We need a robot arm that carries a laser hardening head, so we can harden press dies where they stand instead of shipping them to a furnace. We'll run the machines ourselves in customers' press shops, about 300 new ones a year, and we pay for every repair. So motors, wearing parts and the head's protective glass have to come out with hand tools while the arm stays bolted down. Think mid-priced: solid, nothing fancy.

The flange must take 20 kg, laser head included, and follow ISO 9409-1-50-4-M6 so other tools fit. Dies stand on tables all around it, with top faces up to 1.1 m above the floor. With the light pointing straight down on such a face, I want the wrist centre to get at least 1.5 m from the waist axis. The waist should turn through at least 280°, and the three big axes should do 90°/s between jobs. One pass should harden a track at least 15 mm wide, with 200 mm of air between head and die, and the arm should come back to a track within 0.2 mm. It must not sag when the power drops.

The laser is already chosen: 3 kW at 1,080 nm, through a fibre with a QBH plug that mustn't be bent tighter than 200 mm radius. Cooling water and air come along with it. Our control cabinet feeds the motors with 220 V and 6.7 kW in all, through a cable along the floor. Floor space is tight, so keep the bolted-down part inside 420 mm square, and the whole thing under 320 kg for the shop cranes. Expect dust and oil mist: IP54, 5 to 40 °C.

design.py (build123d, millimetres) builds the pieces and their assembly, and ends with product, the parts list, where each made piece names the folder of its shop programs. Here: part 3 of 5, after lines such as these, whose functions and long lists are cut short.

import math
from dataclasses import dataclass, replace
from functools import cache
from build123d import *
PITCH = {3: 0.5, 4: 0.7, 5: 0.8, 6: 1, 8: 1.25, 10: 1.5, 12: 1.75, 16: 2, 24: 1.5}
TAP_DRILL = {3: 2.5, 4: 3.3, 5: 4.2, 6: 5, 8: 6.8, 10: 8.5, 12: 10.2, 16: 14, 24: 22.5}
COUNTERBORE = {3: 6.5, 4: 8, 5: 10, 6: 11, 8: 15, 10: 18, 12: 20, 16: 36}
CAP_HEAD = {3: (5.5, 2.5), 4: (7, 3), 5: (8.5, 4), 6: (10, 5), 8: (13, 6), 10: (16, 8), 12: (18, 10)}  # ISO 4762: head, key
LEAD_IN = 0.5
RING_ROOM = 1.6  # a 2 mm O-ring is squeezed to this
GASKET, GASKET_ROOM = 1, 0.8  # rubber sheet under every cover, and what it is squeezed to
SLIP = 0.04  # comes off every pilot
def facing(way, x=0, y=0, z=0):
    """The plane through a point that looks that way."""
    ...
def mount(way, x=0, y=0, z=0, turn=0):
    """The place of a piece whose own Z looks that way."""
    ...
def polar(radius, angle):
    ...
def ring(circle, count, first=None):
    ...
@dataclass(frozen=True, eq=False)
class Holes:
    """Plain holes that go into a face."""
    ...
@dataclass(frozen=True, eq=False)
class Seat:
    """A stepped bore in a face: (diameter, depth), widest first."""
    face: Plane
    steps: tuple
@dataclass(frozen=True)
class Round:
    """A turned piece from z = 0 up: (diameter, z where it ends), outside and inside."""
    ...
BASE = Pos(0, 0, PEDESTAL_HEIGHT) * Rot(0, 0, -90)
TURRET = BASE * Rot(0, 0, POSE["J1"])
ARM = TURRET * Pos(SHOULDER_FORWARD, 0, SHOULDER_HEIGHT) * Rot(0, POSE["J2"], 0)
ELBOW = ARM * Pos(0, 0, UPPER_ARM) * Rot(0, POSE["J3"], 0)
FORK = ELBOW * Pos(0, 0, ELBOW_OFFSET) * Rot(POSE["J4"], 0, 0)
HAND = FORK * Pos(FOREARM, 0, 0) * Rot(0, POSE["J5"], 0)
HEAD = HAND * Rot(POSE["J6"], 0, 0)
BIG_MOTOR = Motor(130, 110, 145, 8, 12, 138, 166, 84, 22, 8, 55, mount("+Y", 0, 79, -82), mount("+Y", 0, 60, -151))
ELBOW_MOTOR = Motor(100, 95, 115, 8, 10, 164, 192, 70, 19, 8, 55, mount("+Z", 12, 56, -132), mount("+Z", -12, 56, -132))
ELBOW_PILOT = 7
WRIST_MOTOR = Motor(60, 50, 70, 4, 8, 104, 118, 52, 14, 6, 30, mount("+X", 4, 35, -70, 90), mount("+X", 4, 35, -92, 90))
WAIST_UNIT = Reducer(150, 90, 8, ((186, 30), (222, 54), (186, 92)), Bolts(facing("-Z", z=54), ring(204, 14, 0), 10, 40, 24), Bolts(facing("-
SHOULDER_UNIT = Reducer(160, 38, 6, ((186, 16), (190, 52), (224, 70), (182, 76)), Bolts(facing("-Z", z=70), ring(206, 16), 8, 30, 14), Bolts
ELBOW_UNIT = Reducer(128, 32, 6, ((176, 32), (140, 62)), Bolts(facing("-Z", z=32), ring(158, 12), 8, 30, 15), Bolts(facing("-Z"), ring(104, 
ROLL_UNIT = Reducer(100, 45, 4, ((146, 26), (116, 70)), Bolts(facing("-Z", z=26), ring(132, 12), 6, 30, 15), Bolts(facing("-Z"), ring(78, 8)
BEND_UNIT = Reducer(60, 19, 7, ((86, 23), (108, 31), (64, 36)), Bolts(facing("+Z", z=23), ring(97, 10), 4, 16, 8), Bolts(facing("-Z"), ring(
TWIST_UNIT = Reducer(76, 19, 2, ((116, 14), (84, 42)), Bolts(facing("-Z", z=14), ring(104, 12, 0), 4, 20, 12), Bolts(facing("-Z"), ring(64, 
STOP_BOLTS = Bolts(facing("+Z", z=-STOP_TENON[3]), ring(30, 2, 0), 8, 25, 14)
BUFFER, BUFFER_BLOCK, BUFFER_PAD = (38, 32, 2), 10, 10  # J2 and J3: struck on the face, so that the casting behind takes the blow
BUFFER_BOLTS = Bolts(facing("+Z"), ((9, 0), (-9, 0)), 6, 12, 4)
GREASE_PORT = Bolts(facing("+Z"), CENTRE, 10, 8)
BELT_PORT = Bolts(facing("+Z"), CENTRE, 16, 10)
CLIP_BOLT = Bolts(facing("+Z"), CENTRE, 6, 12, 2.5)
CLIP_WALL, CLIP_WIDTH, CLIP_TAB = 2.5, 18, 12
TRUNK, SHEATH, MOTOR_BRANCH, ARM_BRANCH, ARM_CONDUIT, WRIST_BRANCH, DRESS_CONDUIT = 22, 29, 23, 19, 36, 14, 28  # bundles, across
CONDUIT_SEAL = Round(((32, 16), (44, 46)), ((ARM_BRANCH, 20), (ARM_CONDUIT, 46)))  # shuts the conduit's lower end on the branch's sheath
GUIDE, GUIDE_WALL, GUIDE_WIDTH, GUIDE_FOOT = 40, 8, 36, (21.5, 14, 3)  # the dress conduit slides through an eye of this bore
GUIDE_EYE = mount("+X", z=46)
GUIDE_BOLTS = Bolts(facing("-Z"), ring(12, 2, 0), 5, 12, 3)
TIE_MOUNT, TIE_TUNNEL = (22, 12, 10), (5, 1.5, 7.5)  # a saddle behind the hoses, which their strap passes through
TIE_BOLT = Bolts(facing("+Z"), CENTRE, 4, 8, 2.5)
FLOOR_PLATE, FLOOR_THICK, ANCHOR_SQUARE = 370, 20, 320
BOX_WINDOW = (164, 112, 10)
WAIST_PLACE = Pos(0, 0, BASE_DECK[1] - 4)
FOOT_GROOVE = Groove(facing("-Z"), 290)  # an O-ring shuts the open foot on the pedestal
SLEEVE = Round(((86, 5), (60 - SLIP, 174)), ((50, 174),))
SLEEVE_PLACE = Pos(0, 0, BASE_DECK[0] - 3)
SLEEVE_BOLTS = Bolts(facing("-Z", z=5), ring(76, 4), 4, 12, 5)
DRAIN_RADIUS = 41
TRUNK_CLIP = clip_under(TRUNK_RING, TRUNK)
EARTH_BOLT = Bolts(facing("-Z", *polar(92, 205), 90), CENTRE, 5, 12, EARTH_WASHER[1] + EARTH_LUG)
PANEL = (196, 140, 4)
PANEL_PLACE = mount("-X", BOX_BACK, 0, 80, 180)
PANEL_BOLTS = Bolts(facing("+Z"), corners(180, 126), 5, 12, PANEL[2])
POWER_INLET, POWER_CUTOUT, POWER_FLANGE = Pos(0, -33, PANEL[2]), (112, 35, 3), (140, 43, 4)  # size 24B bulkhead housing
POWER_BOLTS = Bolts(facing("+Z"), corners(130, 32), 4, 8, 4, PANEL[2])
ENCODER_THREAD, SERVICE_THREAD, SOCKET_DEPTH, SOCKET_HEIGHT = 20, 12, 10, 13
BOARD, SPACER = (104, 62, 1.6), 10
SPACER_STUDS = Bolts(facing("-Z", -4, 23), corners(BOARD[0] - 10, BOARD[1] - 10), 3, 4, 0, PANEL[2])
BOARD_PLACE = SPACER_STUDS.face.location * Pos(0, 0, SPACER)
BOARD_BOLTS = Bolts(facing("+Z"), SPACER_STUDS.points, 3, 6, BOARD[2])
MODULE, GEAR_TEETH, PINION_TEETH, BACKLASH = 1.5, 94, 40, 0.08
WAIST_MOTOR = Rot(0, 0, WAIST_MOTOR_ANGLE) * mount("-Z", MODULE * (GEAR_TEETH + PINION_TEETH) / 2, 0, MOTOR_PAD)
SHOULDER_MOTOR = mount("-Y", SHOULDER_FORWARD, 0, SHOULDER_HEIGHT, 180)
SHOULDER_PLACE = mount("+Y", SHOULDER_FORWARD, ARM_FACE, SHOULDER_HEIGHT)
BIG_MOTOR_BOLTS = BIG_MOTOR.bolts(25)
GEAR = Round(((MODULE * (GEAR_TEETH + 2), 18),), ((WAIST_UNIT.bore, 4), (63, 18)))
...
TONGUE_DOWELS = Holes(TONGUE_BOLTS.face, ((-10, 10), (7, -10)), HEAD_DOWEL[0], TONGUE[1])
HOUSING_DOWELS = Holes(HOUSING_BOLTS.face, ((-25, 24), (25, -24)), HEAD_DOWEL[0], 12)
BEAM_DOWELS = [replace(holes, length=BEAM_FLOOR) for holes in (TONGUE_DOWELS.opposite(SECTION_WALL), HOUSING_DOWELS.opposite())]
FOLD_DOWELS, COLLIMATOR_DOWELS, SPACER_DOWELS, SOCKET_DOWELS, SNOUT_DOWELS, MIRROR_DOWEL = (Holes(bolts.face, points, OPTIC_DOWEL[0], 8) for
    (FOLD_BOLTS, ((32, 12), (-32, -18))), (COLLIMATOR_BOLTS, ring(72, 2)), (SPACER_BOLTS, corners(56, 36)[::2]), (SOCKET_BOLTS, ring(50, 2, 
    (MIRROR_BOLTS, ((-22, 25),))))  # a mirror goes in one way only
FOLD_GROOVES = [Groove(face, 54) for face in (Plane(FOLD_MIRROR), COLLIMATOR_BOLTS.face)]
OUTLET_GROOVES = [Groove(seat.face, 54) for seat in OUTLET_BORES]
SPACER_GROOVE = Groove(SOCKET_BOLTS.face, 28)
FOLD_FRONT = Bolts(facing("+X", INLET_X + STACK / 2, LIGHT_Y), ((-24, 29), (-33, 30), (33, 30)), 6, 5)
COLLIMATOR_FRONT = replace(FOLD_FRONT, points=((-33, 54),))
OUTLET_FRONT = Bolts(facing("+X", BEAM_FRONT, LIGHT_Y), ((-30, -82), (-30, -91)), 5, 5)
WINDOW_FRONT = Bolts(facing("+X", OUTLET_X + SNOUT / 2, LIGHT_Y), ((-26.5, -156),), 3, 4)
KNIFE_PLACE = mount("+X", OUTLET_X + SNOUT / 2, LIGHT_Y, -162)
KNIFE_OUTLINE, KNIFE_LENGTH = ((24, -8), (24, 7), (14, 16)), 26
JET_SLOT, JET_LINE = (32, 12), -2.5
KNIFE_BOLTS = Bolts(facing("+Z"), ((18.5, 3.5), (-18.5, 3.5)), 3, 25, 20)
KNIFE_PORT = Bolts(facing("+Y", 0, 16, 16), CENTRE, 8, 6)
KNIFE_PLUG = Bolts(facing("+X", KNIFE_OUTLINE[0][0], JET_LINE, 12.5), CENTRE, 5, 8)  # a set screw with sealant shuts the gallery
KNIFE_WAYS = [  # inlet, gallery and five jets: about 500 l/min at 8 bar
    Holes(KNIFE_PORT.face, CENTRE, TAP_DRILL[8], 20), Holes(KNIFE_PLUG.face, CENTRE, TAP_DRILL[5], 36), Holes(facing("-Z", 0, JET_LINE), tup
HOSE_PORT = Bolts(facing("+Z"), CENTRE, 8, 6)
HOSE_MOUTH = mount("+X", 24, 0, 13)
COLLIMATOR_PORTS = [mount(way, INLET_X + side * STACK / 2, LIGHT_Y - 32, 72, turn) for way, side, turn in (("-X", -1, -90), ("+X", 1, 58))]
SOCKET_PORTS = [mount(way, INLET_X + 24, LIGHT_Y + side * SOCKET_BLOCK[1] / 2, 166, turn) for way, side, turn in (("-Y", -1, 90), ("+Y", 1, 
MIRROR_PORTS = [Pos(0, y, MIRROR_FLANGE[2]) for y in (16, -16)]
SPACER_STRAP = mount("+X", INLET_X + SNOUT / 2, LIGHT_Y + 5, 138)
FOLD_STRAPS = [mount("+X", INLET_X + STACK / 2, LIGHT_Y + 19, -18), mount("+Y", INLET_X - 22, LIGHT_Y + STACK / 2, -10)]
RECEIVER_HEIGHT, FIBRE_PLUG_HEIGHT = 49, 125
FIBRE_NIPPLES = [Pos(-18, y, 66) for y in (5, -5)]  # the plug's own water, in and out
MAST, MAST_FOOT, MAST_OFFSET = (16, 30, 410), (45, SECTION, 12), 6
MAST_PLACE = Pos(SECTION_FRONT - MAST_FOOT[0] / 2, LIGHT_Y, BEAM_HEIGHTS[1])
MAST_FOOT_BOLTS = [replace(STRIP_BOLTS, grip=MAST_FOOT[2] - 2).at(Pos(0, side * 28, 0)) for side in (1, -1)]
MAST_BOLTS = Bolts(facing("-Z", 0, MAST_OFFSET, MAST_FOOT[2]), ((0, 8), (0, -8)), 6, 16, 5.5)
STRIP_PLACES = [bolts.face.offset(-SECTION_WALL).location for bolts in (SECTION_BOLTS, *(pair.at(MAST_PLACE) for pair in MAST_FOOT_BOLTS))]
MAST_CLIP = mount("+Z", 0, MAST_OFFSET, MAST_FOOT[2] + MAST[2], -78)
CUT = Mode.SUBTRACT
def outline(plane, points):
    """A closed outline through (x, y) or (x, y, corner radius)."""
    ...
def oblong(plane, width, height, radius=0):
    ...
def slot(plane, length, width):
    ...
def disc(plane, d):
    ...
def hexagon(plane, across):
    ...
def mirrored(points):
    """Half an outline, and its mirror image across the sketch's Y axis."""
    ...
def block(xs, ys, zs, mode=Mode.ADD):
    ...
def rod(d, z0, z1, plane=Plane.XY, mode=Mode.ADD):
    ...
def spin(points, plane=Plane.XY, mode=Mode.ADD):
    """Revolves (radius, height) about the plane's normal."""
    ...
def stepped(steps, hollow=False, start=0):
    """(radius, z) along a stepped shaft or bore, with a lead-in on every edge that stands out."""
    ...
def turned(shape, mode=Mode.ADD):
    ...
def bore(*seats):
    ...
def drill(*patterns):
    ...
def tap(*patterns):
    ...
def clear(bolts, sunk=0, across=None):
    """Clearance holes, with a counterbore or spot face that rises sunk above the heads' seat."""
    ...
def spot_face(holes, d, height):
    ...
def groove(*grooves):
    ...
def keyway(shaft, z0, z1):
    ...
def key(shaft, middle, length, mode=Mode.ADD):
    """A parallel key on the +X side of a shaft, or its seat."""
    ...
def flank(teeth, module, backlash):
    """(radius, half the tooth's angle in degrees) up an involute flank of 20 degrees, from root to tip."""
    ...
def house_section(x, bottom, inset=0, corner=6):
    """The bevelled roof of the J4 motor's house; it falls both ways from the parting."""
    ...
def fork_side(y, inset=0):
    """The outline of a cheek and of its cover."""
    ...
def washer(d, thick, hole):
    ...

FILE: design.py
def make_buffer_block():
    with BuildPart() as piece:
        extrude(oblong(Plane.XY, *BUFFER), BUFFER_BLOCK)
        clear(BUFFER_BOLTS, BUFFER_BLOCK)
    return piece.part


def make_buffer_pad():
    with BuildPart() as piece:
        extrude(oblong(Plane.XY, *BUFFER), BUFFER_PAD)
        spot_face(BUFFER_BOLTS, COUNTERBORE[BUFFER_BOLTS.d], BUFFER_PAD)
    return piece.part


# ---------------------------------------------------------------- gaskets
def gasket(bolts, outer, inner, ears=0):
    """The sheet between two outlines that lie on the screws' face."""
    holes = replace(bolts, face=Plane.XY)
    with BuildPart() as piece:
        extrude(bolts.face.to_local_coords(outer), GASKET, (0, 0, 1))
        for place in holes.places() if ears else ():
            rod(ears, 0, GASKET, Plane(place))
        extrude(bolts.face.to_local_coords(inner), GASKET, (0, 0, 1), mode=CUT)
        clear(holes)
    return piece.part


def make_connector_gasket():
    return gasket(PANEL_BOLTS, oblong(Plane.XY, *PANEL[:2], 6), oblong(Plane.XY, *BOX_WINDOW))


def make_hood_gasket():
    return gasket(HOOD_BOLTS, oblong(HOOD_PLANE, *HOOD_FLANGE), oblong(HOOD_PLANE, *HOOD_MOUTH))


def make_rear_gasket():
    return gasket(REAR_BOLTS, house_section(HOUSE_BACK, HOUSE_SILL - 1), house_section(HOUSE_BACK, HOUSE_SILL + ELBOW_WALL, ELBOW_WALL), 13)


def make_gland_gasket():
    return gasket(GLAND_BOLTS, disc(Plane.XY, GLAND_PLATE[0]), disc(Plane.XY, GLAND_SEAT.steps[0][0] + 2 * LEAD_IN))


def make_fork_gasket():
    return gasket(COVER_BOLTS, fork_side(FORK_SIDE), fork_side(FORK_SIDE, FORK_RIM))


def make_service_gasket():
    return gasket(SERVICE_BOLTS, oblong(Plane.XY, *SERVICE_PLATE[:2], 4), oblong(Plane.XY, *SERVICE_WINDOW))


# ---------------------------------------------------------------- hardening head
def module(x, size, levels):
    """A length of rectangular bar with bevelled edges, upright in the stack."""
    a, b = size[0] / 2, size[1] / 2
    extrude(outline(facing("+Z", x, LIGHT_Y, min(levels)), mirrored([(a - EDGE_BEVEL, -b), (a, EDGE_BEVEL - b), (a, b - EDGE_BEVEL), (a - EDGE_BEVEL, b)])), max(levels) - min(levels))


def water_way(ports, length):
    rod(TAP_DRILL[HOSE_PORT.d], -length, 0, Plane(ports[0]), CUT)
    tap(*(HOSE_PORT.at(place) for place in ports))


def make_adapter_disc():
    with BuildPart() as piece:
        turned(ADAPTER)
        clear(ADAPTER_BOLTS, 8)
        tap(BRACKET_BOLTS.at(ADAPTER_PLACE.inverse()))
        drill(ADAPTER_DOWEL, DISC_DOWELS)
    return piece.part


def make_head_bracket():
    with BuildPart() as piece:
        extrude(oblong(BRACKET_PLANE, *BRACKET, 2), BRACKET_THICK)
        extrude(oblong(TONGUE_PLANE, *TONGUE[1:], 2), TONGUE[0])
        clear(BRACKET_BOLTS, 7)
        tap(TONGUE_BOLTS)
        drill(BRACKET_DOWELS.opposite(), TONGUE_DOWELS)
    return piece.part


def make_box_section():
    with BuildPart() as piece:
        end = facing("+X", BEAM_BACK, LIGHT_Y, LIGHT_Z)
        extrude(oblong(end, SECTION, SECTION), SECTION_FRONT - BEAM_BACK)
        extrude(oblong(end, SECTION - 2 * SECTION_WALL, SECTION - 2 * SECTION_WALL), SECTION_FRONT - BEAM_BACK, mode=CUT)
        for bolts in (replace(TONGUE_BOLTS, points=TONGUE_BOLTS.points + TONGUE_DOWELS.points), *map(STRIP_BOLTS.at, STRIP_PLACES)):
            clear(bolts)
    return piece.part


def make_nut_strip():
    with BuildPart() as piece:
        extrude(oblong(Plane.XY, *NUT_STRIP[:2], 2), NUT_STRIP[2])
        tap(STRIP_BOLTS.at(Pos(0, 0, NUT_STRIP[2])))
    return piece.part


def make_head_beam():
    with BuildPart() as piece:
        block((BEAM_BACK, BEAM_FRONT), BEAM_SIDES, BEAM_HEIGHTS)
        extrude(oblong(Plane(LID_PLACE), *BEAM_POCKET), BEAM_FLOOR - BEAM_SIDES[1] + BEAM_SIDES[0], mode=CUT)
        extrude(oblong(NOTCH_PLANE, *BEAM_NOTCH), -NOTCH_DEPTH, mode=CUT)
        for bolts in (TONGUE_BOLTS, SECTION_BOLTS, HOUSING_BOLTS):
            clear(bolts)
        tap(LID_BOLTS.at(LID_PLACE))
        drill(*BEAM_DOWELS)
    return piece.part


def make_beam_lid():
    with BuildPart() as piece:
        with BuildSketch():
            RectangleRounded(*LID, 1)
            with Locations(*LID_SLOTS):
                SlotOverall(14, 6, rotation=90, mode=CUT)
        extrude(amount=LID_THICK)
        clear(LID_BOLTS)
    return piece.part


def make_mirror_housing():
    with BuildPart() as piece:
        module(OUTLET_X, (SECTION, SECTION), (OUTLET_LEVELS[0], BEAM_HEIGHTS[1]))
        bore(*OUTLET_BORES)
        tap(HOUSING_BOLTS, FOLD_BOLTS, SNOUT_BOLTS, MIRROR_BOLTS.at(SHAPING_MIRROR), OUTLET_FRONT)
        drill(HOUSING_DOWELS, FOLD_DOWELS, SNOUT_DOWELS, MIRROR_DOWEL.at(SHAPING_MIRROR))
        groove(*OUTLET_GROOVES)
    return piece.part


def make_fold_housing():
    with BuildPart() as piece:
        module(INLET_X, (STACK, STACK), STACK_LEVELS[:2])
        bore(*INLET_BORES)
        clear(FOLD_BOLTS, STACK - FOLD_BOLTS.grip)
        tap(COLLIMATOR_BOLTS, MIRROR_BOLTS.at(FOLD_MIRROR), FOLD_FRONT, *map(TIE_BOLT.at, FOLD_STRAPS))
        drill(FOLD_DOWELS.opposite(), COLLIMATOR_DOWELS, MIRROR_DOWEL.at(FOLD_MIRROR))
        groove(*FOLD_GROOVES)
    return piece.part


def make_collimator_housing():
    with BuildPart() as piece:
        module(INLET_X, (STACK, STACK), STACK_LEVELS[1:3])
        bore(LENS_SEAT)
        clear(COLLIMATOR_BOLTS, 20)
        tap(SPACER_BOLTS, COLLIMATOR_FRONT)
        drill(COLLIMATOR_DOWELS.opposite(), SPACER_DOWELS)
        water_way(COLLIMATOR_PORTS, STACK)
    return piece.part


def make_spacer_block():
    with BuildPart() as piece:
        module(INLET_X, (SNOUT, SNOUT), STACK_LEVELS[2:4])
        bore(SPACER_BORE)
        clear(SPACER_BOLTS, 50)
        tap(SOCKET_BOLTS, TIE_BOLT.at(SPACER_STRAP))
        drill(SPACER_DOWELS.opposite(), SOCKET_DOWELS)
        groove(SPACER_GROOVE)
    return piece.part


def make_socket_block():
    with BuildPart() as piece:
        module(INLET_X, SOCKET_BLOCK, STACK_LEVELS[3:])
        clear(SOCKET_BOLTS, 20)
        tap(RECEIVER_THREAD)
        drill(SOCKET_DOWELS.opposite())
        water_way(SOCKET_PORTS, SOCKET_BLOCK[1])
    return piece.part


def make_snout():
    with BuildPart() as piece:
        module(OUTLET_X, (SNOUT, SNOUT), OUTLET_LEVELS[:2])
        bore(SNOUT_BORE)
        clear(SNOUT_BOLTS, 20)
        tap(WINDOW_BOLTS)
        drill(SNOUT_DOWELS.opposite())
    return piece.part


def make_window_holder():
    with BuildPart() as piece:
        module(OUTLET_X, (SNOUT, SNOUT), OUTLET_LEVELS[1:])
        bore(WINDOW_SEAT)
        extrude(slot(Plane(KNIFE_PLACE), *JET_SLOT), -SNOUT, mode=CUT)
        clear(WINDOW_BOLTS, 30)
        tap(KNIFE_BOLTS.at(KNIFE_PLACE), WINDOW_FRONT)
    return piece.part


def make_air_knife():
    with BuildPart() as piece:
        extrude(outline(Plane.XY, mirrored(KNIFE_OUTLINE)), KNIFE_LENGTH)
        drill(*KNIFE_WAYS)
        tap(KNIFE_PORT, KNIFE_PLUG)
        clear(KNIFE_BOLTS, KNIFE_LENGTH)
    return piece.part


def make_mast():
    with BuildPart() as piece:
        extrude(oblong(MAST_BOLTS.face, *MAST[:2]), -MAST[2])
        tap(MAST_BOLTS, CLIP_BOLT.at(MAST_CLIP))
    return piece.part


def make_mast_foot():
    with BuildPart() as piece:
        extrude(oblong(Plane.XY, *MAST_FOOT[:2]), MAST_FOOT[2])
        for bolts in (MAST_BOLTS, *MAST_FOOT_BOLTS):
            clear(bolts, MAST_FOOT[2])
    return piece.part


# ---------------------------------------------------------------- bought motors and reducers
def ring_groove(d, z0, z1):
    """For a 2 mm O-ring of that bore."""
    spin([(d / 2, z0), (d / 2 + 2.8, z0), (d / 2 + 2.8, z1), (d / 2, z1)], mode=CUT)


def make_motor_case(m):
    half, flat = m.frame / 2, m.circle / math.sqrt(8) - CAP_HEAD[m.screw][0] / 2 - 2
    with BuildPart() as piece:
        extrude(oblong(Plane.XY, m.frame, m.frame, m.frame / 8), -m.flange)
        extrude(outline(Plane.XY, mirrored([(flat, -half, 2), (flat, -flat, 4), (half, -flat, 2), (half, flat, 2), (flat, flat, 4), (flat, half, 2)])), -m.body)
        with BuildSketch(Plane.XY.offset(-m.flange - 6)):
            with PolarLocations(half, 4), GridLocations(1, flat / 2, 1, 4):
                Rectangle(4, flat / 4)
        extrude(amount=m.flange + 20 - m.body, mode=CUT)
        for z in (m.flange + 4, m.body - 12) if m == BIG_MOTOR else ():  # seams of the end shields
            with BuildSketch(Plane.XY.offset(-z)):
                Rectangle(m.frame, m.frame)
                Rectangle(m.frame - 1.6, m.frame - 1.6, mode=CUT)
            extrude(amount=-1, mode=CUT)
        spin([(0, -m.body), (m.cap / 2, -m.body), (m.cap / 2, -m.length, 4), (0, -m.length)])
        rod(m.pilot - SLIP, 0, ELBOW_PILOT if m == ELBOW_MOTOR else 3)
        rod(0.5 * m.frame + 1, 22 - m.body, -m.flange - 8, mode=CUT)
        rod(m.shaft + 5.1, 8 - m.length, m.shoulder, mode=CUT)
        clear(m.bolts(m.flange))
        for socket, d in ((m.power, 28), (m.encoder, 14)):
            rod(d, -22, 0, Plane(socket)) if m == BIG_MOTOR else extrude(oblong(Plane(Pos(0, -1.5, 0) * socket), 18, 13), -14)
    return piece.part


def make_motor_rotor(m):
    with BuildPart() as piece:
        rod(m.shaft + 5, 9 - m.length, m.shoulder)
        rod(0.5 * m.frame, 22.1 - m.body, -m.flange - 8.1)
        rod(m.shaft - 0.02, m.shoulder, m.tip)
        key(m.shaft, (m.shoulder + m.tip) / 2, m.tip - m.shoulder - 6)
        tap(END_BOLT.at(Pos(0, 0, m.tip)))
    return piece.part


def reducer_case(unit):
    points = stepped(unit.case, start=unit.gap)
    spin([(0, unit.gap), *((r - SLIP / 2, z) for r, z in points), (0, points[-1][1])])
    clear(unit.case_bolts, 12, CAP_HEAD[unit.case_bolts.d][0] + 1)


def make_cycloid_case(unit):
    with BuildPart() as piece:
        reducer_case(unit)
        rod(unit.output + 0.1, 0, unit.case[-1][1], mode=CUT)
        rod(unit.output + 6.1, 17.9, 28.1, mode=CUT)  # main bearing
        if unit.output_ring:
            ring_groove(unit.case[-1][0], unit.case[-2][1] - RING_ROOM, unit.case[-2][1])
    return piece.part


def make_cycloid_carrier(unit):
    with BuildPart() as piece:
        length = unit.case[-1][1]
        turned(Round(((unit.output - SLIP, 18), (unit.output + 6, 28), (unit.output, length)), ((62, 29), (unit.bore + 0.1, length)) if unit is WAIST_UNIT else ((unit.bore + 0.1, length),)))
        if unit is SHOULDER_UNIT:
            drill(Holes(facing("-Z"), ring(80, 3, -49), 20, length))  # grease ways past the cranks
        if unit is WAIST_UNIT:  # its grease ways end in a channel within the O-ring
            drill(Holes(facing("+Z", z=length), ring(116, 3, 90), 16, length - 6))
            spin([(DRAIN_RADIUS - 5, 0), (DRAIN_RADIUS + 5, 0), (DRAIN_RADIUS + 5, 6), (54, 6), (54, 16), (DRAIN_RADIUS - 5, 16)], mode=CUT)
        rod(unit.bore + 6.1, 35.9, 42.1, mode=CUT)  # the input's bearing
        if unit.output_ring:
            ring_groove(unit.output_ring, 0, RING_ROOM)
        tap(unit.output_bolts)
    return piece.part


def make_waist_input():
    with BuildPart() as piece:
        top = GEAR_HEIGHT + GEAR.inside[0][1] - WAIST_PLACE.position.Z
        rod(WAIST_UNIT.bore - SLIP, 29.1, top)
        rod(WAIST_UNIT.bore + 6, 36, 42)
        rod(63, 0, top, mode=CUT)
        tap(WAIST_INPUT_BOLTS)
    return piece.part


def make_input_gear(unit, motor, face):
    """The reducer's input gear, bored for the motor whose flange lies at face."""
    with BuildPart() as piece:
        rod(unit.bore, 6, face - motor.shoulder)
        rod(unit.bore + 6, 36, 42)
        rod(motor.shaft, face - motor.tip - 1, face, mode=CUT)
        keyway(motor.shaft, face - motor.tip - 1, face)
    return piece.part


def make_wave_case(unit):
    with BuildPart() as piece:
        length = unit.case[-1][1]
        reducer_case(unit)
        rod(unit.output + 0.1, 0, length - 6, mode=CUT)
        rod(unit.output + 6.1, 8.9, 13.1, mode=CUT)  # crossed roller bearing
        rod(unit.bore + 0.1, 0, length, mode=CUT)
        if unit is TWIST_UNIT:
            ring_groove(unit.case[-1][0], unit.case[-2][1] - RING_ROOM, unit.case[-2][1])
    return piece.part


def make_wave_output(unit):
    with BuildPart() as piece:
        turned(Round(((unit.output - SLIP, 9), (unit.output + 6, 13), (unit.output - 2, unit.case[-1][1] - 7))))
        rod(unit.output - 4, 16, unit.case[-1][1], mode=CUT)  # flexspline
        if unit is TWIST_UNIT:
            bore(Seat(facing("-Z"), ((TOOL_FLANGE.outside[0][0] + SLIP, 4),)))
        else:
            ring_groove(unit.output_ring, 0, RING_ROOM)
        tap(unit.output_bolts)
    return piece.part


def wave_cam(unit, shoulder):
    rod(unit.output - 4.1, 19, unit.case[-1][1] - 6.1)
    rod(unit.bore, 19, shoulder)


def make_bend_generator():
    with BuildPart() as piece:
        wave_cam(BEND_UNIT, BEND_SHOULDER)
        rod(WRIST_MOTOR.shaft - 0.02, BEND_SHOULDER, BEND_TIP)
        key(WRIST_MOTOR.shaft, (BEND_SHOULDER + BEND_TIP) / 2, BEND_TIP - BEND_SHOULDER - 5)
        tap(END_BOLT.at(Pos(0, 0, BEND_TIP)))
    return piece.part


def make_twist_generator():
    """Its keyed hub drives the cam through an Oldham coupling."""
    with BuildPart() as piece:
        length = TWIST_UNIT.case[-1][1]
        wave_cam(TWIST_UNIT, length)
        rod(MITRE_BORE, 0, length, mode=CUT)
        keyway(MITRE_BORE, 0, length)
    return piece.part


def make_roll_input():
    with BuildPart() as piece:
        tip = HOLLOW_SEAT + HOLLOW_PULLEY.inside[0][1]
        rod(ROLL_UNIT.bore - 0.02, 1, tip)
        rod(ROLL_UNIT.bore + 6, 36, 42)
        rod(37, 0, tip, mode=CUT)
        for screw in HOLLOW_SET_SCREWS:
            extrude(oblong(screw.at(ROLL_PLACE.inverse() * HOLLOW_PULLEY_PLACE).face.offset(-screw.length), 12, 7), 2, mode=CUT)
    return piece.part


def make_mitre_gear():
    radius = MITRE_MODULE * MITRE_TEETH / 2
    side = flank(MITRE_TEETH * math.sqrt(2), MITRE_MODULE, 2 * BACKLASH)
    half = [(polar(r, a)[1], polar(r, a)[0] - side[1][0]) for r, a in [(side[0][0] - 1, side[0][1]), *side]]
    root = (radius - 1.25 * MITRE_MODULE / math.sqrt(2), radius + 1.25 * MITRE_MODULE / math.sqrt(2))
    with BuildPart() as tooth:
        loft([outline(Plane((f * radius, 0, MITRE_BACK - f * radius), x_dir=(0, -1, 0), z_dir=(-1, 0, 1)), mirrored([(f * u, f * v) for u, v in half])) for f in (0.99, 0.7)], ruled=True)
    with BuildPart() as piece:
        spin([(0, 0), (12, 0), (12, 8), (14, 8), (root[0], MITRE_BACK - root[1]), (0.68 * root[0], MITRE_BACK - 0.68 * root[1]), (0, MITRE_BACK - 0.68 * root[1])])
        with PolarLocations(0, MITRE_TEETH):
            add(tooth.part)
        rod(MITRE_BORE, 0, MITRE_BACK, mode=CUT)
        keyway(MITRE_BORE, 0, MITRE_BACK)
        tap(MITRE_SET_SCREW)
    return piece.part


def make_belt(teeth, span):
    """From the pulley at the origin to the one on -X."""
    # Only its back is drawn; its teeth run in the pulleys' grooves
    with BuildPart() as piece:
        with BuildSketch(), Locations((-span / 2, 0)):
            SlotCenterToCenter(span, pulley_diameter(teeth) + 2 * BELT_BACK)
            SlotCenterToCenter(span, pulley_diameter(teeth) + 0.04, mode=CUT)
        extrude(amount=BELT_WIDTH)
    return piece.part


# ---------------------------------------------------------------- standard parts and fittings
@cache
def make_screw(d, length):
    with BuildPart() as piece:
        head, across = CAP_HEAD[d]
        spin([(0, -length), (d / 2 - 0.4, -length), (d / 2, 0.4 - length), (d / 2, 0), (head / 2, 0), (head / 2, 0.9 * d), (head / 2 - 0.1 * d, d), (0, d)])
        extrude(hexagon(Plane.XY.offset(d), across), -0.55 * d, mode=CUT)
    return piece.part


@cache
def make_set_screw(d, length):
    with BuildPart() as piece:
        spin([(0, -length), (d / 2 - 0.6, -length), (d / 2, 0.6 - length), (d / 2, 0), (0, 0)])
        extrude(hexagon(Plane.XY, d / 2), -d / 2, mode=CUT)
    return piece.part


def make_hex_part(thread, length, across, height, nose=None, hole=0):
    """A hexagon on z = 0 with a thread below it: bolts, spacers, glands and bulkhead sockets. nose: (diameter, height)."""
    with BuildPart() as piece:
        extrude(hexagon(Plane.XY, across), height)
        if length:
            rod(thread, -length, 0)
        if nose:
            spin([(0, height), (nose[0] / 2, height), (nose[0] / 2, nose[1], 1), (0, nose[1])])
        if hole:
            rod(hole, -length, nose[1] if nose else height, mode=CUT)
    return piece.part


def make_locknut(thread, across, height):
    return make_hex_part(thread, 0, across, height, hole=thread)


def make_spacer():
    with BuildPart() as piece:
        add(make_hex_part(SPACER_STUDS.d, SPACER_STUDS.length, 5.5, SPACER))
        rod(BOARD_BOLTS.d, SPACER - 7, SPACER, mode=CUT)
    return piece.part


def make_anchor():
    # The 125 mm that are bonded into the floor, and that the nut draws against, are left off
    with BuildPart() as piece:
        rod(16, 0, FLOOR_THICK + 42)
    return piece.part


def make_plug(port, head, socket):
    with BuildPart() as piece:
        rod(port.d, -port.length, 0)
        spin([(0, 0), (head / 2, 0), (head / 2, 3, 1), (0, 3)])
        extrude(hexagon(Plane.XY.offset(3), socket), -5, mode=CUT)
    return piece.part


def make_eye_bolt():
    outside, inside = EYE
    with BuildPart() as piece:
        rod(EYE_BOLT.d, -EYE_BOLT.length, 0)
        spin([(0, 0), (EYE_COLLAR / 2, 0), (EYE_COLLAR / 2, 5), (10, 10), (0, 10)])
        with Locations((0, 0, outside / 2 + 0.5)):
            Torus((outside + inside) / 4, (outside - inside) / 4, rotation=(90, 0, 0))
    return piece.part

def make_circlip():
    with BuildPart() as piece:
        add(washer(*CIRCLIP))
        block((0, CIRCLIP[0]), (-1, 1), (0, CIRCLIP[1]), CUT)
    return piece.part


def make_dowel(d, length):
    with BuildPart() as piece:
        turned(Round(((d, length),)))
    return piece.part


def make_grommet(shape):
    with BuildPart() as piece:
        turned(shape)
    return piece.part


def make_key(shaft, middle, length):
    with BuildPart() as piece:
        key(shaft, middle, length)
    return piece.part


def make_bearing_ring(size, outer):
    parting = size[0] + 0.32 * (size[1] - size[0])
    return washer(size[1], size[2], parting + 0.1) if outer else washer(parting, size[2], size[0])


@cache
def make_o_ring(d):
    with BuildPart() as piece:
        Torus(d / 2 + 1, 1)
    return piece.part


@cache
def make_clip(d):
    centre = facing("-Y", d / 2 + CLIP_TAB, 0, d / 2 + CLIP_WALL)
    with BuildPart() as piece:
        block((-8, d / 2 + CLIP_TAB - 3), (-CLIP_WIDTH / 2, CLIP_WIDTH / 2), (0, CLIP_WALL))
        rod(d + 2 * CLIP_WALL - 0.2, -CLIP_WIDTH / 2, CLIP_WIDTH / 2, centre)
        rod(d, -CLIP_WIDTH / 2, CLIP_WIDTH / 2, centre, CUT)
        clear(CLIP_BOLT)
    return piece.part


def make_conduit_clamp():
    centre = facing("-Y", z=CLAMP_STEM)
    with BuildPart() as piece:
        extrude(hexagon(Plane.XY, 13), CLAMP_STEM)
        rod(ARM_CONDUIT + 2 * CLIP_WALL, -CLIP_WIDTH / 2, CLIP_WIDTH / 2, centre)
        rod(ARM_CONDUIT, -CLIP_WIDTH / 2, CLIP_WIDTH / 2, centre, CUT)
        tap(CLAMP_BOLT)
    return piece.part


def make_conduit_gland():
    with BuildPart() as piece:
        add(make_hex_part(GLAND_THREAD, 9, 55, 9, (GLAND_NOSE, GLAND_LENGTH), ARM_CONDUIT))
        with BuildSketch(Plane.XY.offset(11)), PolarLocations(GLAND_NOSE / 2, 12):  # grip ribs
            Rectangle(3, 3)
        extrude(amount=14)
    return piece.part


def make_conduit_guide():
    inner, outer, half = GUIDE / 2, GUIDE / 2 + GUIDE_WALL, GUIDE_WIDTH / 2
    with BuildPart() as piece:
        extrude(oblong(Plane.XY, *GUIDE_FOOT), GUIDE_EYE.position.Z - (inner + outer) / 2)
        spin([(inner, -half, 4.5), (outer, -half, 1), (outer, half, 1), (inner, half, 4.5)], Plane(GUIDE_EYE))
        tap(GUIDE_BOLTS)
    return piece.part


def make_tie_mount():
    with BuildPart() as piece:
        extrude(oblong(Plane.XY, *TIE_MOUNT[:2], 2), TIE_MOUNT[2])
        extrude(oblong(facing("+X", z=TIE_TUNNEL[2]), *TIE_TUNNEL[:2]), TIE_MOUNT[0], both=True, mode=CUT)
        clear(TIE_BOLT, TIE_MOUNT[2])
    return piece.part


def make_power_socket():
    with BuildPart() as piece:
        width, height, corner = POWER_CUTOUT
        extrude(oblong(Plane.XY, *POWER_FLANGE), POWER_BOLTS.grip)
        extrude(oblong(Plane.XY, POWER_FLANGE[0] - 20, *POWER_FLANGE[1:]), 28)
        extrude(oblong(Plane.XY.offset(28), width, height, corner), -12, mode=CUT)
        extrude(oblong(Plane.XY, width - 2, height - 1, corner), -SOCKET_DEPTH)
        clear(POWER_BOLTS)
    return piece.part


def make_angle_plug(thread, d, tail):
    with BuildPart() as piece:
        reach, _, height = tail.position
        spin([(0, -8), (d / 2 + 2, -8), (d / 2 + 2, 8), (d / 2, 10), (d / 2, height + d / 2, d / 4), (0, height + d / 2)])
        spin([(0, 0), (0.4 * d, 0), (0.4 * d, reach - 6), (0.28 * d, reach), (0, reach)], facing("+X", z=height))
        rod(thread, -8, 0, mode=CUT)
    return piece.part


def make_hose_elbow(hose):
    with BuildPart() as piece:
        reach, _, height = HOSE_MOUTH.position
        add(make_hex_part(HOSE_PORT.d, HOSE_PORT.length, hose + 7, 5, (hose + 6.5, height + hose + 1)))
        rod(hose + 5, 0, reach, facing("+X", z=height))
        extrude(hexagon(Plane(HOSE_MOUTH).offset(-7), hose + 7), -7)  # union nut
        rod(hose + 6.5, -7, 0, Plane(HOSE_MOUTH))  # its cuff, which takes the armour's end
        rod(hose / 2 + 1, -HOSE_PORT.length, height + hose / 2, mode=CUT)
        rod(hose - 1, 0, reach, facing("+X", z=height), CUT)
    return piece.part


def make_mirror():
    with BuildPart() as piece:
        rod(OPTIC - SLIP, -66, 0)
        split(bisect_by=Plane((0, 0, -SECTION / 2), z_dir=(-1, 0, 1)))
        extrude(oblong(Plane.XY, *MIRROR_FLANGE[:2], 6), MIRROR_FLANGE[2])
        clear(MIRROR_BOLTS)
        drill(MIRROR_DOWEL.opposite())
        tap(*(HOSE_PORT.at(place) for place in MIRROR_PORTS))
        rod(40, -10, 0, mode=CUT)  # water chamber
    return piece.part


def make_optic(thick, crown=0):
    with BuildPart() as piece:
        with BuildSketch(Plane.XZ):
            with BuildLine():
                edge = APERTURE / 2 - 1
                Polyline((0, -crown), (0, thick), (OPTIC / 2, thick), (OPTIC / 2, 0), (edge, 0))
                TangentArc((0, -crown), (edge, 0), tangent=(1, 0)) if crown else Line((0, 0), (edge, 0))
            make_face()
        revolve(axis=Axis.Z)
    return piece.part


def make_fibre_socket():
    with BuildPart() as piece:
        turned(Round(((46, 6), (54, 18), (50, 21), (54, 36), (50, 39), (54, RECEIVER_HEIGHT))))
        rod(RECEIVER_THREAD.d, -RECEIVER_THREAD.length, 0)
        rod(15.5, -RECEIVER_THREAD.length, RECEIVER_HEIGHT, mode=CUT)
        rod(22, RECEIVER_HEIGHT - 13.5, RECEIVER_HEIGHT - 10.5, mode=CUT)  # bayonet
        block((-2, 2), (-11, 11), (RECEIVER_HEIGHT - 12, RECEIVER_HEIGHT), CUT)
    return piece.part


def make_fibre_plug():
    with BuildPart() as piece:
        turned(Round(((17, 22), (19, 41), (20, 100), (24, FIBRE_PLUG_HEIGHT))))
        rod(15.5, -40, 0)
        block((-10, 10), (-1.5, 1.5), (-13.5, -10.5))
        for nipple in FIBRE_NIPPLES:
            stub = Plane(nipple * mount("+X", z=-16))
            rod(8, -5, 14, stub)
            rod(7, -16, 0, Plane(nipple))
            rod(4, -17, 0, Plane(nipple), CUT)
            rod(3.5, 0, 16, stub, CUT)
        spin([(4, 44), (7.5, 44), (7.5, 96), (4, 96)], mode=CUT)  # water jacket of the mode stripper
    return piece.part


# ---------------------------------------------------------------- where things stand
WAIST, SHOULDER, CRANK, ROLL, BEND, TWIST = TURRET * WAIST_PLACE, TURRET * SHOULDER_PLACE, ELBOW * ELBOW_PLACE, ELBOW * ROLL_PLACE, FORK * BEND_PLACE, HAND * TWIST_PLACE
MOTORS = [TURRET * WAIST_MOTOR, TURRET * SHOULDER_MOTOR, ELBOW * ELBOW_MOTOR_PLACE, ELBOW * ROLL_MOTOR, FORK * BEND_MOTOR * Rot(0, 0, 180), FORK * TWIST_MOTOR * Rot(0, 0, 180)]
CARRIERS = [BASE * WAIST_PLACE, ARM * LOWER_HUB, ARM * UPPER_HUB, FORK * ROLL_OUTPUT]
PANEL_AT, SERVICE_AT, GLAND_AT = (place * Pos(0, 0, GASKET_ROOM) for place in (BASE * PANEL_PLACE, FORK * SERVICE_PLACE, ELBOW * GLAND_PLACE))
HOOD_AT, REAR_AT = ELBOW * Pos(0, GASKET_ROOM, 0), ELBOW * Pos(-GASKET_ROOM, 0, 0)
COVERS_AT = [FORK * Rot(turn, 0, 0) * Pos(0, GASKET_ROOM, 0) for turn in (0, 180)]
BULKHEAD_AT, MAST_AT = FORK * BULKHEAD_PLACE, HEAD * MAST_PLACE
PLUGS_AT, GUIDE_AT, CONDUIT_SEAL_AT = ELBOW * PLUG_PLACE, GLAND_AT * GUIDE_PLACE, TURRET * CONDUIT_SEAL_PLACE
STRAPS = [HEAD * place for place in (SPACER_STRAP, *FOLD_STRAPS)]
TRUNNION_AT, SHAFT_AT, PINION_AT = HAND * TRUNNION_PLACE, HAND * BEVEL_SHAFT_PLACE, HAND * PINION_SHAFT_PLACE
STOP_AT = TURRET * WAIST_STOP
BUFFERS = [*(TURRET * place for place in SHOULDER_BUFFERS), *(ARM * place for place in ELBOW_BUFFERS)]
MIRRORS = [HEAD * FOLD_MIRROR, HEAD * SHAPING_MIRROR]
HEAD_DOWELS = [holes.at(HEAD) for holes in (BRACKET_DOWELS, TONGUE_DOWELS, HOUSING_DOWELS)]
OPTIC_DOWELS = [*(holes.at(HEAD) for holes in (FOLD_DOWELS, COLLIMATOR_DOWELS, SPACER_DOWELS, SOCKET_DOWELS, SNOUT_DOWELS)), *map(MIRROR_DOWEL.at, MIRRORS)]
POWER_PLUGS, ENCODER_PLUGS = ([MOTORS[0] * socket * Rot(0, 0, 180), MOTORS[1] * socket] for socket in (BIG_MOTOR.power, BIG_MOTOR.encoder))
OVER = Rot(180, 0, 0)
CLIPS = {  # copy: place, bundle, body
    "Trunk clip-1": (BASE * TRUNK_CLIP, TRUNK, "base"),
    "Motor cable clip-1": (TURRET * MOTOR_CLIP, MOTOR_BRANCH, "turret"),
    "Conduit clip-1": (TURRET * TURRET_CLIP, CONDUIT_SEAL.outside[-1][0], "turret"),
    "Fibre clip-1": (MAST_AT * MAST_CLIP, DRESS_CONDUIT, "head"),
    "Fibre clip-2": (ARM * ARM_BOSSES[1] * Rot(0, 0, 180), DRESS_CONDUIT, "upper arm")}
HOSE_ELBOWS = [
    MIRRORS[0] * MIRROR_PORTS[0] * Rot(0, 0, -55), MIRRORS[0] * MIRROR_PORTS[1] * Rot(0, 0, 180), MIRRORS[1] * MIRROR_PORTS[0] * Rot(0, 0, 140), MIRRORS[1] * MIRROR_PORTS[1] * Rot(0, 0, 180),
    *(HEAD * place for place in (*COLLIMATOR_PORTS, *SOCKET_PORTS))]
AIR_ELBOW, KNIFE_PLUG_AT = HEAD * KNIFE_PLACE * KNIFE_PORT.face.location * Rot(0, 0, -45), HEAD * KNIFE_PLACE * KNIFE_PLUG.face.location


def up(place, z):
    return place * Pos(0, 0, z)


def under(cover):
    """Where the gasket of a cover lies."""
    return up(FASTENED[cover][1].face.location, -(GASKET + GASKET_ROOM) / 2)


PULLEYS = [*(up(motor, WRIST_MOTOR.shoulder) for motor in MOTORS[3:]), up(TRUNNION_AT, 2 * SHAFT_BEARING[2] + BEARING_SPAN)]
BELT_LANE = PULLEY_LENGTH - (PULLEY_FACE + BELT_WIDTH) / 2
SQUEEZED = RING_ROOM / 2

FASTENED = {  # what is screwed on: the body of its screws, and where they are
    "J1 carrier": ("base", WAIST_UNIT.output_bolts.at(CARRIERS[0])),
    "sleeve": ("base", SLEEVE_BOLTS.at(BASE * SLEEVE_PLACE)),
    "connector plate": ("base", PANEL_BOLTS.at(PANEL_AT)),
    "power socket": ("base", POWER_BOLTS.at(PANEL_AT * POWER_INLET)),
    "board": ("base", BOARD_BOLTS.at(PANEL_AT * BOARD_PLACE)),
    "earth": ("base", EARTH_BOLT.at(BASE)),
    "centre gear": ("J1 centre gear", GEAR_BOLTS.at(TURRET * GEAR_PLACE)),
    "J1 case": ("turret", WAIST_UNIT.case_bolts.at(WAIST)),
    "J1 motor": ("turret", BIG_MOTOR_BOLTS.at(MOTORS[0])),
    "pinion": ("J1 rotor", END_BOLT.at(up(MOTORS[0], BIG_MOTOR.tip))),
    "J2 case": ("turret", SHOULDER_UNIT.case_bolts.at(SHOULDER)),
    "J2 motor": ("turret", BIG_MOTOR_BOLTS.at(MOTORS[1])),
    "J1 stop": ("turret", STOP_BOLTS.at(STOP_AT)),
    **{f"buffer {k}": ("turret" if k < 3 else "upper arm", BUFFER_BOLTS.at(place)) for k, place in enumerate(BUFFERS, 1)},
    "J2 carrier": ("upper arm", SHOULDER_UNIT.output_bolts.at(CARRIERS[1])),
    "J3 carrier": ("upper arm", ELBOW_UNIT.output_bolts.at(CARRIERS[2])),
    **{f"conduit clamp {k}": ("upper arm", CLAMP_BOLT.at(ARM * place)) for k, place in enumerate(ARM_CLAMPS, 1)},
    "J3 case": ("elbow", ELBOW_UNIT.case_bolts.at(CRANK)),
    "J3 motor": ("elbow", ELBOW_MOTOR_BOLTS.at(MOTORS[2])),
    "J4 case": ("elbow", ROLL_UNIT.case_bolts.at(ROLL)),
    "J4 motor": ("elbow", WRIST_MOTOR_BOLTS.at(MOTORS[3])),
    "J4 plate": ("elbow", ROLL_PLATE_BOLTS.at(ELBOW)),
    "hood": ("elbow", HOOD_BOLTS.at(HOOD_AT)),
    "rear cover": ("elbow", REAR_BOLTS.at(REAR_AT)),
    "gland plate": ("elbow", GLAND_BOLTS.at(GLAND_AT)),
    "guide": ("elbow", GUIDE_BOLTS.at(GUIDE_AT)),
    "plug plate": ("elbow", PLUG_BOLTS.at(PLUGS_AT)),
    "J4 carrier": ("forearm", ROLL_UNIT.output_bolts.at(CARRIERS[3])),
    "forearm": ("forearm", FOREARM_BOLTS.at(FORK)),
    "fork": ("forearm", FORK_BOLTS.at(FORK)),
    "J5 case": ("forearm", BEND_UNIT.case_bolts.at(BEND)),
    "bearing cap": ("forearm", CAP_BOLTS.at(FORK * BEARING_CAP_PLACE)),
    **{f"J{k + 1} motor": ("forearm", WRIST_MOTOR_BOLTS.at(MOTORS[k])) for k in (4, 5)},
    **{f"J{k + 1} plate": ("forearm", PLATE_BOLTS.at(MOTORS[k])) for k in (4, 5)},
    **{f"J{k + 1} pulley": (f"J{k + 1} rotor", END_BOLT.at(up(MOTORS[k], WRIST_MOTOR.tip))) for k in (3, 4, 5)},
    "left cover": ("forearm", COVER_BOLTS.at(COVERS_AT[0])),
    "right cover": ("forearm", COVER_BOLTS.at(COVERS_AT[1])),
    "service plate": ("forearm", SERVICE_BOLTS.at(SERVICE_AT)),
    "J5 output": ("wrist", BEND_UNIT.output_bolts.at(HAND * WRIST_OUTPUT)),
    "trunnion": ("wrist", TRUNNION_BOLTS.at(TRUNNION_AT)),
    "pinion housing": ("wrist", PINION_BOLTS.at(HAND * PINION_HOUSING_PLACE)),
    "J6 case": ("wrist", TWIST_UNIT.case_bolts.at(TWIST)),
    "J5 input": ("J5 input", END_BOLT.at(up(BEND, BEND_TIP))),
    "bevel shaft": ("J6 bevel shaft", BEVEL_END_BOLT.at(SHAFT_AT)),
    "tool flange": ("head", FLANGE_BOLTS.at(HEAD * FLANGE_PLACE)),
    "adapter": ("head", ADAPTER_BOLTS.at(HEAD * ADAPTER_PLACE)),
    "bracket": ("head", BRACKET_BOLTS.at(HEAD)),
    "tongue": ("head", TONGUE_BOLTS.at(HEAD)),
    "box section": ("head", SECTION_BOLTS.at(HEAD)),
    "mirror housing": ("head", HOUSING_BOLTS.at(HEAD)),
    "lid": ("head", LID_BOLTS.at(HEAD * LID_PLACE)),
    "fold housing": ("head", FOLD_BOLTS.at(HEAD)),
    "collimator": ("head", COLLIMATOR_BOLTS.at(HEAD)),
    "spacer block": ("head", SPACER_BOLTS.at(HEAD)),
    "socket block": ("head", SOCKET_BOLTS.at(HEAD)),
    "snout": ("head", SNOUT_BOLTS.at(HEAD)),
    "window holder": ("head", WINDOW_BOLTS.at(HEAD)),
    "fold mirror": ("head", MIRROR_BOLTS.at(MIRRORS[0])),
    "shaping mirror": ("head", MIRROR_BOLTS.at(MIRRORS[1])),
    "air knife": ("head", KNIFE_BOLTS.at(HEAD * KNIFE_PLACE)),
    "mast": ("head", MAST_BOLTS.at(MAST_AT)),
    **{f"mast foot {k}": ("head", pair.at(MAST_AT)) for k, pair in enumerate(MAST_FOOT_BOLTS, 1)},
    **{f"Tie mount-{k}": ("head", TIE_BOLT.at(place)) for k, place in enumerate(STRAPS, 1)},
    **{clip: (body, CLIP_BOLT.at(place)) for clip, (place, _, body) in CLIPS.items()}}

SCREWS = {}  # (d, length): [(what it holds, place)]
for held, (_, pattern) in FASTENED.items():
    SCREWS.setdefault((pattern.d, pattern.length), []).extend((held, place) for place in pattern.places(pattern.grip))


def cap_screws(d, length):
    return [place * make_screw(d, length) for _, place in SCREWS[d, length]]


def screws_of(*what):
    return [f"Screw M{d}x{length}-{k}" for (d, length), screws in SCREWS.items() for k, (held, _) in enumerate(screws, 1) if held in what]


def copies(piece, places):
    return [place * piece for place in places]


def several(name, *numbers):
    return [f"{name}-{k}" for k in numbers]


def point(place, x=0, y=0, z=0):
    return [round(v, 3) for v in (place * Pos(x, y, z)).position]


def way(place, x=0, y=0, z=1):
    return [round(v, 6) for v in ((place * Pos(x, y, z)).position - place.position).normalized()]


# ---------------------------------------------------------------- parts list
GREEN, BLACK, SILVER = "#96dc50 paint", "#161616 paint", "aluminium"


def made(material, finish, *names, **more):
    return {name: {"folder": name.lower().replace(" ", "_"), "material": material, "finish": finish, **more} for name in names}


def unit(name, finish, grams, threads=(), material="steel"):
    return {"bought": name, "finish": finish, "grams": grams, "material": material, "threads": list(threads)}


def tapped(*patterns):
    return [{"male": False, "d": b.d, "pitch": PITCH[b.d], "from": point(place), "to": point(place, z=-b.thread)} for b in patterns for place in b.places()]


def thread(d, pitch, z0, z1, male=True, place=Location()):
    return [{"male": male, "d": d, "pitch": pitch, "from": point(place, z=z0), "to": point(place, z=z1)}]


def motor_unit(name, m, rating, grams):
    sold_as = f"AC servo motor {m.frame} frame, 220 V {rating}, with 24 V spring brake, 17-bit multi-turn encoder and shaft seal"
    sockets = thread(28, 1.5, 0, -9, place=m.power) + thread(14, 1, 0, -9, place=m.encoder) if m == BIG_MOTOR else []
    return {f"{name} motor": unit(sold_as, BLACK, 0.75 * grams, sockets), f"{name} rotor": unit(sold_as, "steel", 0.25 * grams, tapped(END_BOLT.at(Pos(0, 0, m.tip))))}


REDUCERS = {
    "J1": "hollow cycloidal reducer 222 x 92 mm, 59:1, 1080 N m and 5400 N m in a crash, with roller main bearings for 4400 N m of tilt, output seal and O-ring grooves",
    "J2": "cycloidal reducer 224 mm, 153:1, 1225 N m, with angular contact main bearings, output seal, O-ring grooves and input gear",
    "J3": "cycloidal reducer 176 mm, 121:1, 600 N m, with angular contact main bearings, output seal, O-ring grooves and input gear",
    "J4": "hollow cycloidal reducer 146 x 70 mm, 81:1, 200 N m, sealed, with roller main bearings for 1160 N m of tilt, and input shaft",
    "J5": "strain wave reducer size 25, 80:1, 82 N m, sealed, with crossed roller bearing and input shaft",
    "J6": "strain wave reducer size 25, 50:1, 39 N m, sealed, with crossed roller bearing and keyed input hub"}
O_RINGS = {
    186: [up(WAIST, WAIST_UNIT.case[-2][1] - SQUEEZED)], 182: [up(SHOULDER, SHOULDER_UNIT.case[-2][1] - SQUEEZED)], 140: [up(CRANK, ELBOW_UNIT.case[-2][1] - SQUEEZED)],
    MOTOR_GROOVES[0].ring: [up(motor, SQUEEZED) for motor in MOTORS[:2]], 110: [up(CARRIERS[1], SQUEEZED)], 95: [up(CARRIERS[0], SQUEEZED), up(MOTORS[2], ELBOW_MOTOR_SEAT.steps[0][1] / 2)],
    75: [up(CARRIERS[2], SQUEEZED), up(BULKHEAD_AT, -SQUEEZED)], 60: [up(BASE * SLEEVE_PLACE, SLEEVE_BOLTS.grip + SQUEEZED)],
    84: [up(TWIST, TWIST_UNIT.case[-2][1] - SQUEEZED)], 62: [up(TRUNNION_AT * TRUNNION_BOLTS.face.location, -SQUEEZED)], 52: [up(HAND * WRIST_OUTPUT, SQUEEZED)],
    **{grooves[0].ring: [up(HEAD * g.face.location, -SQUEEZED) for g in grooves] for grooves in (OUTLET_GROOVES + FOLD_GROOVES, [SPACER_GROOVE])},
    FOOT_GROOVE.ring: [up(BASE, SQUEEZED)], OPTIC_RING: [up(HEAD * seat.face.location, -SQUEEZED) for seat in (LENS_SEAT, WINDOW_SEAT)]}

PIECES = {
    **made("mild steel S235", BLACK, "Floor plate", "Column", "Rib", "Top plate", "Connector plate", "Service plate"),
    **made("ductile iron", GREEN, "Base", "Turret", "Upper arm"),
    **made("aluminium A356", GREEN, "Elbow housing", "Motor hood", "Rear cover", "Forearm", "Fork", "Fork cover", "Wrist body"),
    **made("mild steel S235", GREEN, "Gland plate"),
    **made("mild steel S235", "zinc steel", "Motor plate", "Pulley flange", "Pinion washer", "Wrist bulkhead", "Plug plate", "Nut strip"),
    **made("structural steel S355", "blackened steel", "Stop pin"),
    **made("steel C45", "blackened steel", "Stop block"),
    **made("steel C45", "zinc steel", "Buffer block"),
    **made("steel C45", "steel", "Cable sleeve", "Roll hub", "Trunnion", "Bevel shaft", "Bearing spacer", "Pinion housing", "Pinion shaft", "Tool flange"),
    **made("case-hardening steel 16MnCr5", "steel", "Centre gear", "Waist pinion"),
    **made("rubber NBR", "black rubber", "Buffer pad", "Connector gasket", "Hood gasket", "Rear gasket", "Gland gasket", "Fork gasket", "Service gasket"),
    **made("aluminium 6061-T6", SILVER, "Wrist pulley", "Roll pulley", "Hollow pulley", "Cable guard", "Bearing cap", "Adapter disc", "Head bracket", "Head beam", "Mirror housing",
           "Fold housing", "Collimator housing", "Spacer block", "Socket block", "Snout", "Window holder", "Air knife", "Mast", "Mast foot"),
    **made("aluminium 6063-T6", SILVER, "Box section"),
    **made("aluminium 5052-H32", SILVER, "Beam lid"),
    **made("FR4", "green plastic", "Battery board"),
    **motor_unit("Large", BIG_MOTOR, "2 kW 9.5 N m 10 A", 8400),
    **motor_unit("Elbow", ELBOW_MOTOR, "1.5 kW 6 N m 7.5 A", 6300),
    **motor_unit("Wrist", WRIST_MOTOR, "400 W 1.27 N m 2.4 A", 1600),
    "J1 reducer case": unit(REDUCERS["J1"], "steel", 8100),
    "J1 reducer carrier": unit(REDUCERS["J1"], "steel", 8600, tapped(WAIST_UNIT.output_bolts)),
    "J1 reducer input": unit(REDUCERS["J1"], "steel", 2100, tapped(WAIST_INPUT_BOLTS)),
    "J2 reducer case": unit(REDUCERS["J2"], GREEN, 5000),
    "J2 reducer carrier": unit(REDUCERS["J2"], "steel", 8900, tapped(SHOULDER_UNIT.output_bolts)),
    "J2 input gear": unit(REDUCERS["J2"], "steel", 600),
    "J3 reducer case": unit(REDUCERS["J3"], GREEN, 2700),
    "J3 reducer carrier": unit(REDUCERS["J3"], "steel", 5300, tapped(ELBOW_UNIT.output_bolts)),
    "J3 input gear": unit(REDUCERS["J3"], "steel", 450),
    "J4 reducer case": unit(REDUCERS["J4"], "steel", 2200),
    "J4 reducer carrier": unit(REDUCERS["J4"], "steel", 3200, tapped(ROLL_UNIT.output_bolts)),
    "J4 reducer input": unit(REDUCERS["J4"], "steel", 400),
    "J5 circular spline": unit(REDUCERS["J5"], "steel", 760),
    "J5 flexspline": unit(REDUCERS["J5"], "steel", 370, tapped(BEND_UNIT.output_bolts)),
    "J5 wave generator": unit(REDUCERS["J5"], "steel", 240, tapped(END_BOLT.at(Pos(0, 0, BEND_TIP)))),
    "J6 circular spline": unit(REDUCERS["J6"], GREEN, 850),
    "J6 flexspline": unit(REDUCERS["J6"], "steel", 450, tapped(TWIST_UNIT.output_bolts)),
    "J6 wave generator": unit(REDUCERS["J6"], "steel", 300),
    "Mitre gear": unit("stock mitre bevel gear module 1.5, 24 teeth, hardened, bore 10 with keyway", "blackened steel", 68, tapped(MITRE_SET_SCREW)),
    **{f"{axis} belt": unit(f"toothed belt HTD {length}-5M-{BELT_WIDTH}", "black rubber", round(length * 0.035), material="rubber") for axis, length in BELT_LENGTH.items()},
    **{f"{name} bearing {part} ring": {"bought": f"BEARING {size}"} for name, size in (("Shaft", 6002), ("Pinion", 6000)) for part in ("inner", "outer")},  # the sealed 2RS kind
    **{f"Cheek bearing {part} ring": unit("sealed ball bearing 6909-2RS 45x68x12", "steel", 65) for part in ("inner", "outer")},
    "Lip seal": unit("radial shaft seal DIN 3760 60x72x8 NBR", "black rubber", 18, material="rubber NBR"),

    "Shaft seal": unit("radial shaft seal DIN 3760 20x28x6 NBR", "black rubber", 3, material="rubber NBR"),
    "Mitre shim": unit("shim ring 10x14x0.5", "steel", 0.3),
    "Circlip": {**unit("retaining ring DIN 471 10x1", "blackened steel", 0.5, material="spring steel"), "flexible": True},
    "Waist grommet": unit(f"split rubber cable grommet {SEAL[1]} / {SHEATH} mm", "black rubber", 30, material="rubber NBR"),
    "Sleeve bush": unit(f"push-in rubber edge bush for a {SLEEVE.inside[0][0]} mm bore", "black rubber", 9, material="rubber NBR"),
    "Guard bush": unit(f"push-on rubber end bush for {GUARD[0]} mm tube", "black rubber", 3, material="rubber NBR"),
    **{f"O-ring {d}x2": {"bought": f"ORING {d}x2"} for d in O_RINGS},
    "Gear key": unit("parallel key DIN 6885 A 3x3x12", "steel", 1),
    "Pulley key": unit("parallel key DIN 6885 A 5x5x16", "steel", 3),
    **{f"Screw M{d}x{length}": {"bought": f"ISO4762 M{d}x{length}"} for d, length in SCREWS},
    **{f"Screw {size}": {"bought": f"ISO4762 {size}", "finish": GREEN} for size in ("M4x10", "M4x14", "M4x20", "M6x25", "M8x30", "M10x40")},  # painted over with their links
    **{f"Screw {size}": {"bought": f"ISO4762 {size}", "finish": "zinc steel"} for size in ("M3x8", "M6x12")},  # zinc flake
    "Set screw M4": {"bought": "ISO4026 M4x6"},
    "Set screw M5": {"bought": "ISO4026 M5x8"},
    "Foot bolt": {"bought": "ISO4017 M16x60", "finish": "zinc steel"},
    "Washer": {"bought": "ISO7089 M16", "finish": "zinc steel"},
    "Earth lock washer": unit("toothed lock washer DIN 6798 A 5.3", "zinc steel", 0.3),
    "Anchor nut": {"bought": "ISO4032 M16"},
    "Anchor": unit("bonded floor anchor stud M16", "zinc steel", 100, thread(16, 2, FLOOR_THICK + 42, 0)),
    "Foot dowel": {"bought": "ISO2338 10x24"},
    "Flange dowel": {"bought": "ISO2338 6x16"},
    "Head dowel": {"bought": "ISO2338 6x20"},
    "Optic dowel": {"bought": "ISO2338 4x12"},
    **{name: unit(f"screw plug M{port.d} with bonded seal", GREEN, grams, thread(port.d, PITCH[port.d], 0, -port.length))
       for name, port, grams in (("Grease plug", GREASE_PORT, 7), ("Belt plug", BELT_PORT, 22))},
    "Eye bolt": unit("lifting eye bolt DIN 580 M12, 340 kg", GREEN, 180, thread(EYE_BOLT.d, PITCH[EYE_BOLT.d], 0, -EYE_BOLT.length)),
    "Board spacer": unit("hexagon spacer M3x10 male-female", "brass", 2, thread(3, 0.5, 0, -SPACER_STUDS.length) + thread(3, 0.5, SPACER, SPACER - 7, False), "brass"),
    **{copy[:-2]: unit(f"rubber-lined cable P-clip {d} mm", "black rubber", d) for copy, (_, d, _) in CLIPS.items()},
    "Conduit clamp": unit(f"rubber-lined pipe clamp {ARM_CONDUIT} mm with M6 boss", "black rubber", 40, tapped(CLAMP_BOLT)),
    "Conduit guide": unit(f"hinged sliding conduit support {GUIDE} mm, with two M5 inserts in its foot", "black plastic", 55, tapped(GUIDE_BOLTS), "PA6"),
    "Conduit seal": unit(f"conduit end fitting with cable gland, IP66, for corrugated conduit of 27 mm bore and {ARM_BRANCH} mm cable", "black plastic", 35, material="PA6"),
    "Tie mount": unit("screw-on cable tie saddle M4", "black plastic", 2, material="PA6"),
    # Sockets, unions and glands are sold with a seal under the flange, which is drawn as one with them
    "Power socket": unit("heavy-duty modular bulkhead connector size 24B, 250 V: 12 poles of 40 A, 24 of 10 A and earth, with flange gasket", "grey paint", 330, material="aluminium"),
    "Encoder socket": unit("M23 panel socket 17 poles, screened, IP67", "chrome", 55, thread(ENCODER_THREAD, 1.5, 0, -SOCKET_DEPTH), "brass"),
    "Signal socket": unit("M12 panel socket 4 poles, screened, IP67, with a PH header behind", "chrome", 18, thread(SERVICE_THREAD, 1, 0, -SOCKET_DEPTH), "brass"),
    "Air union": unit("push-in bulkhead union for 4 mm tube, with sealing washer", "chrome", 18, thread(SERVICE_THREAD, 1, 0, -SOCKET_DEPTH), "brass"),
    **{f"Locknut M{d}": unit(f"gland locknut M{d}x{pitch}", "chrome", grams, thread(d, pitch, 0, 4, False), "brass")
       for d, pitch, grams in ((SERVICE_THREAD, 1, 2.7), (ENCODER_THREAD, 1.5, 6), (BULKHEAD_THREAD, 1.5, 11), (GLAND_THREAD, 1.5, 24))},
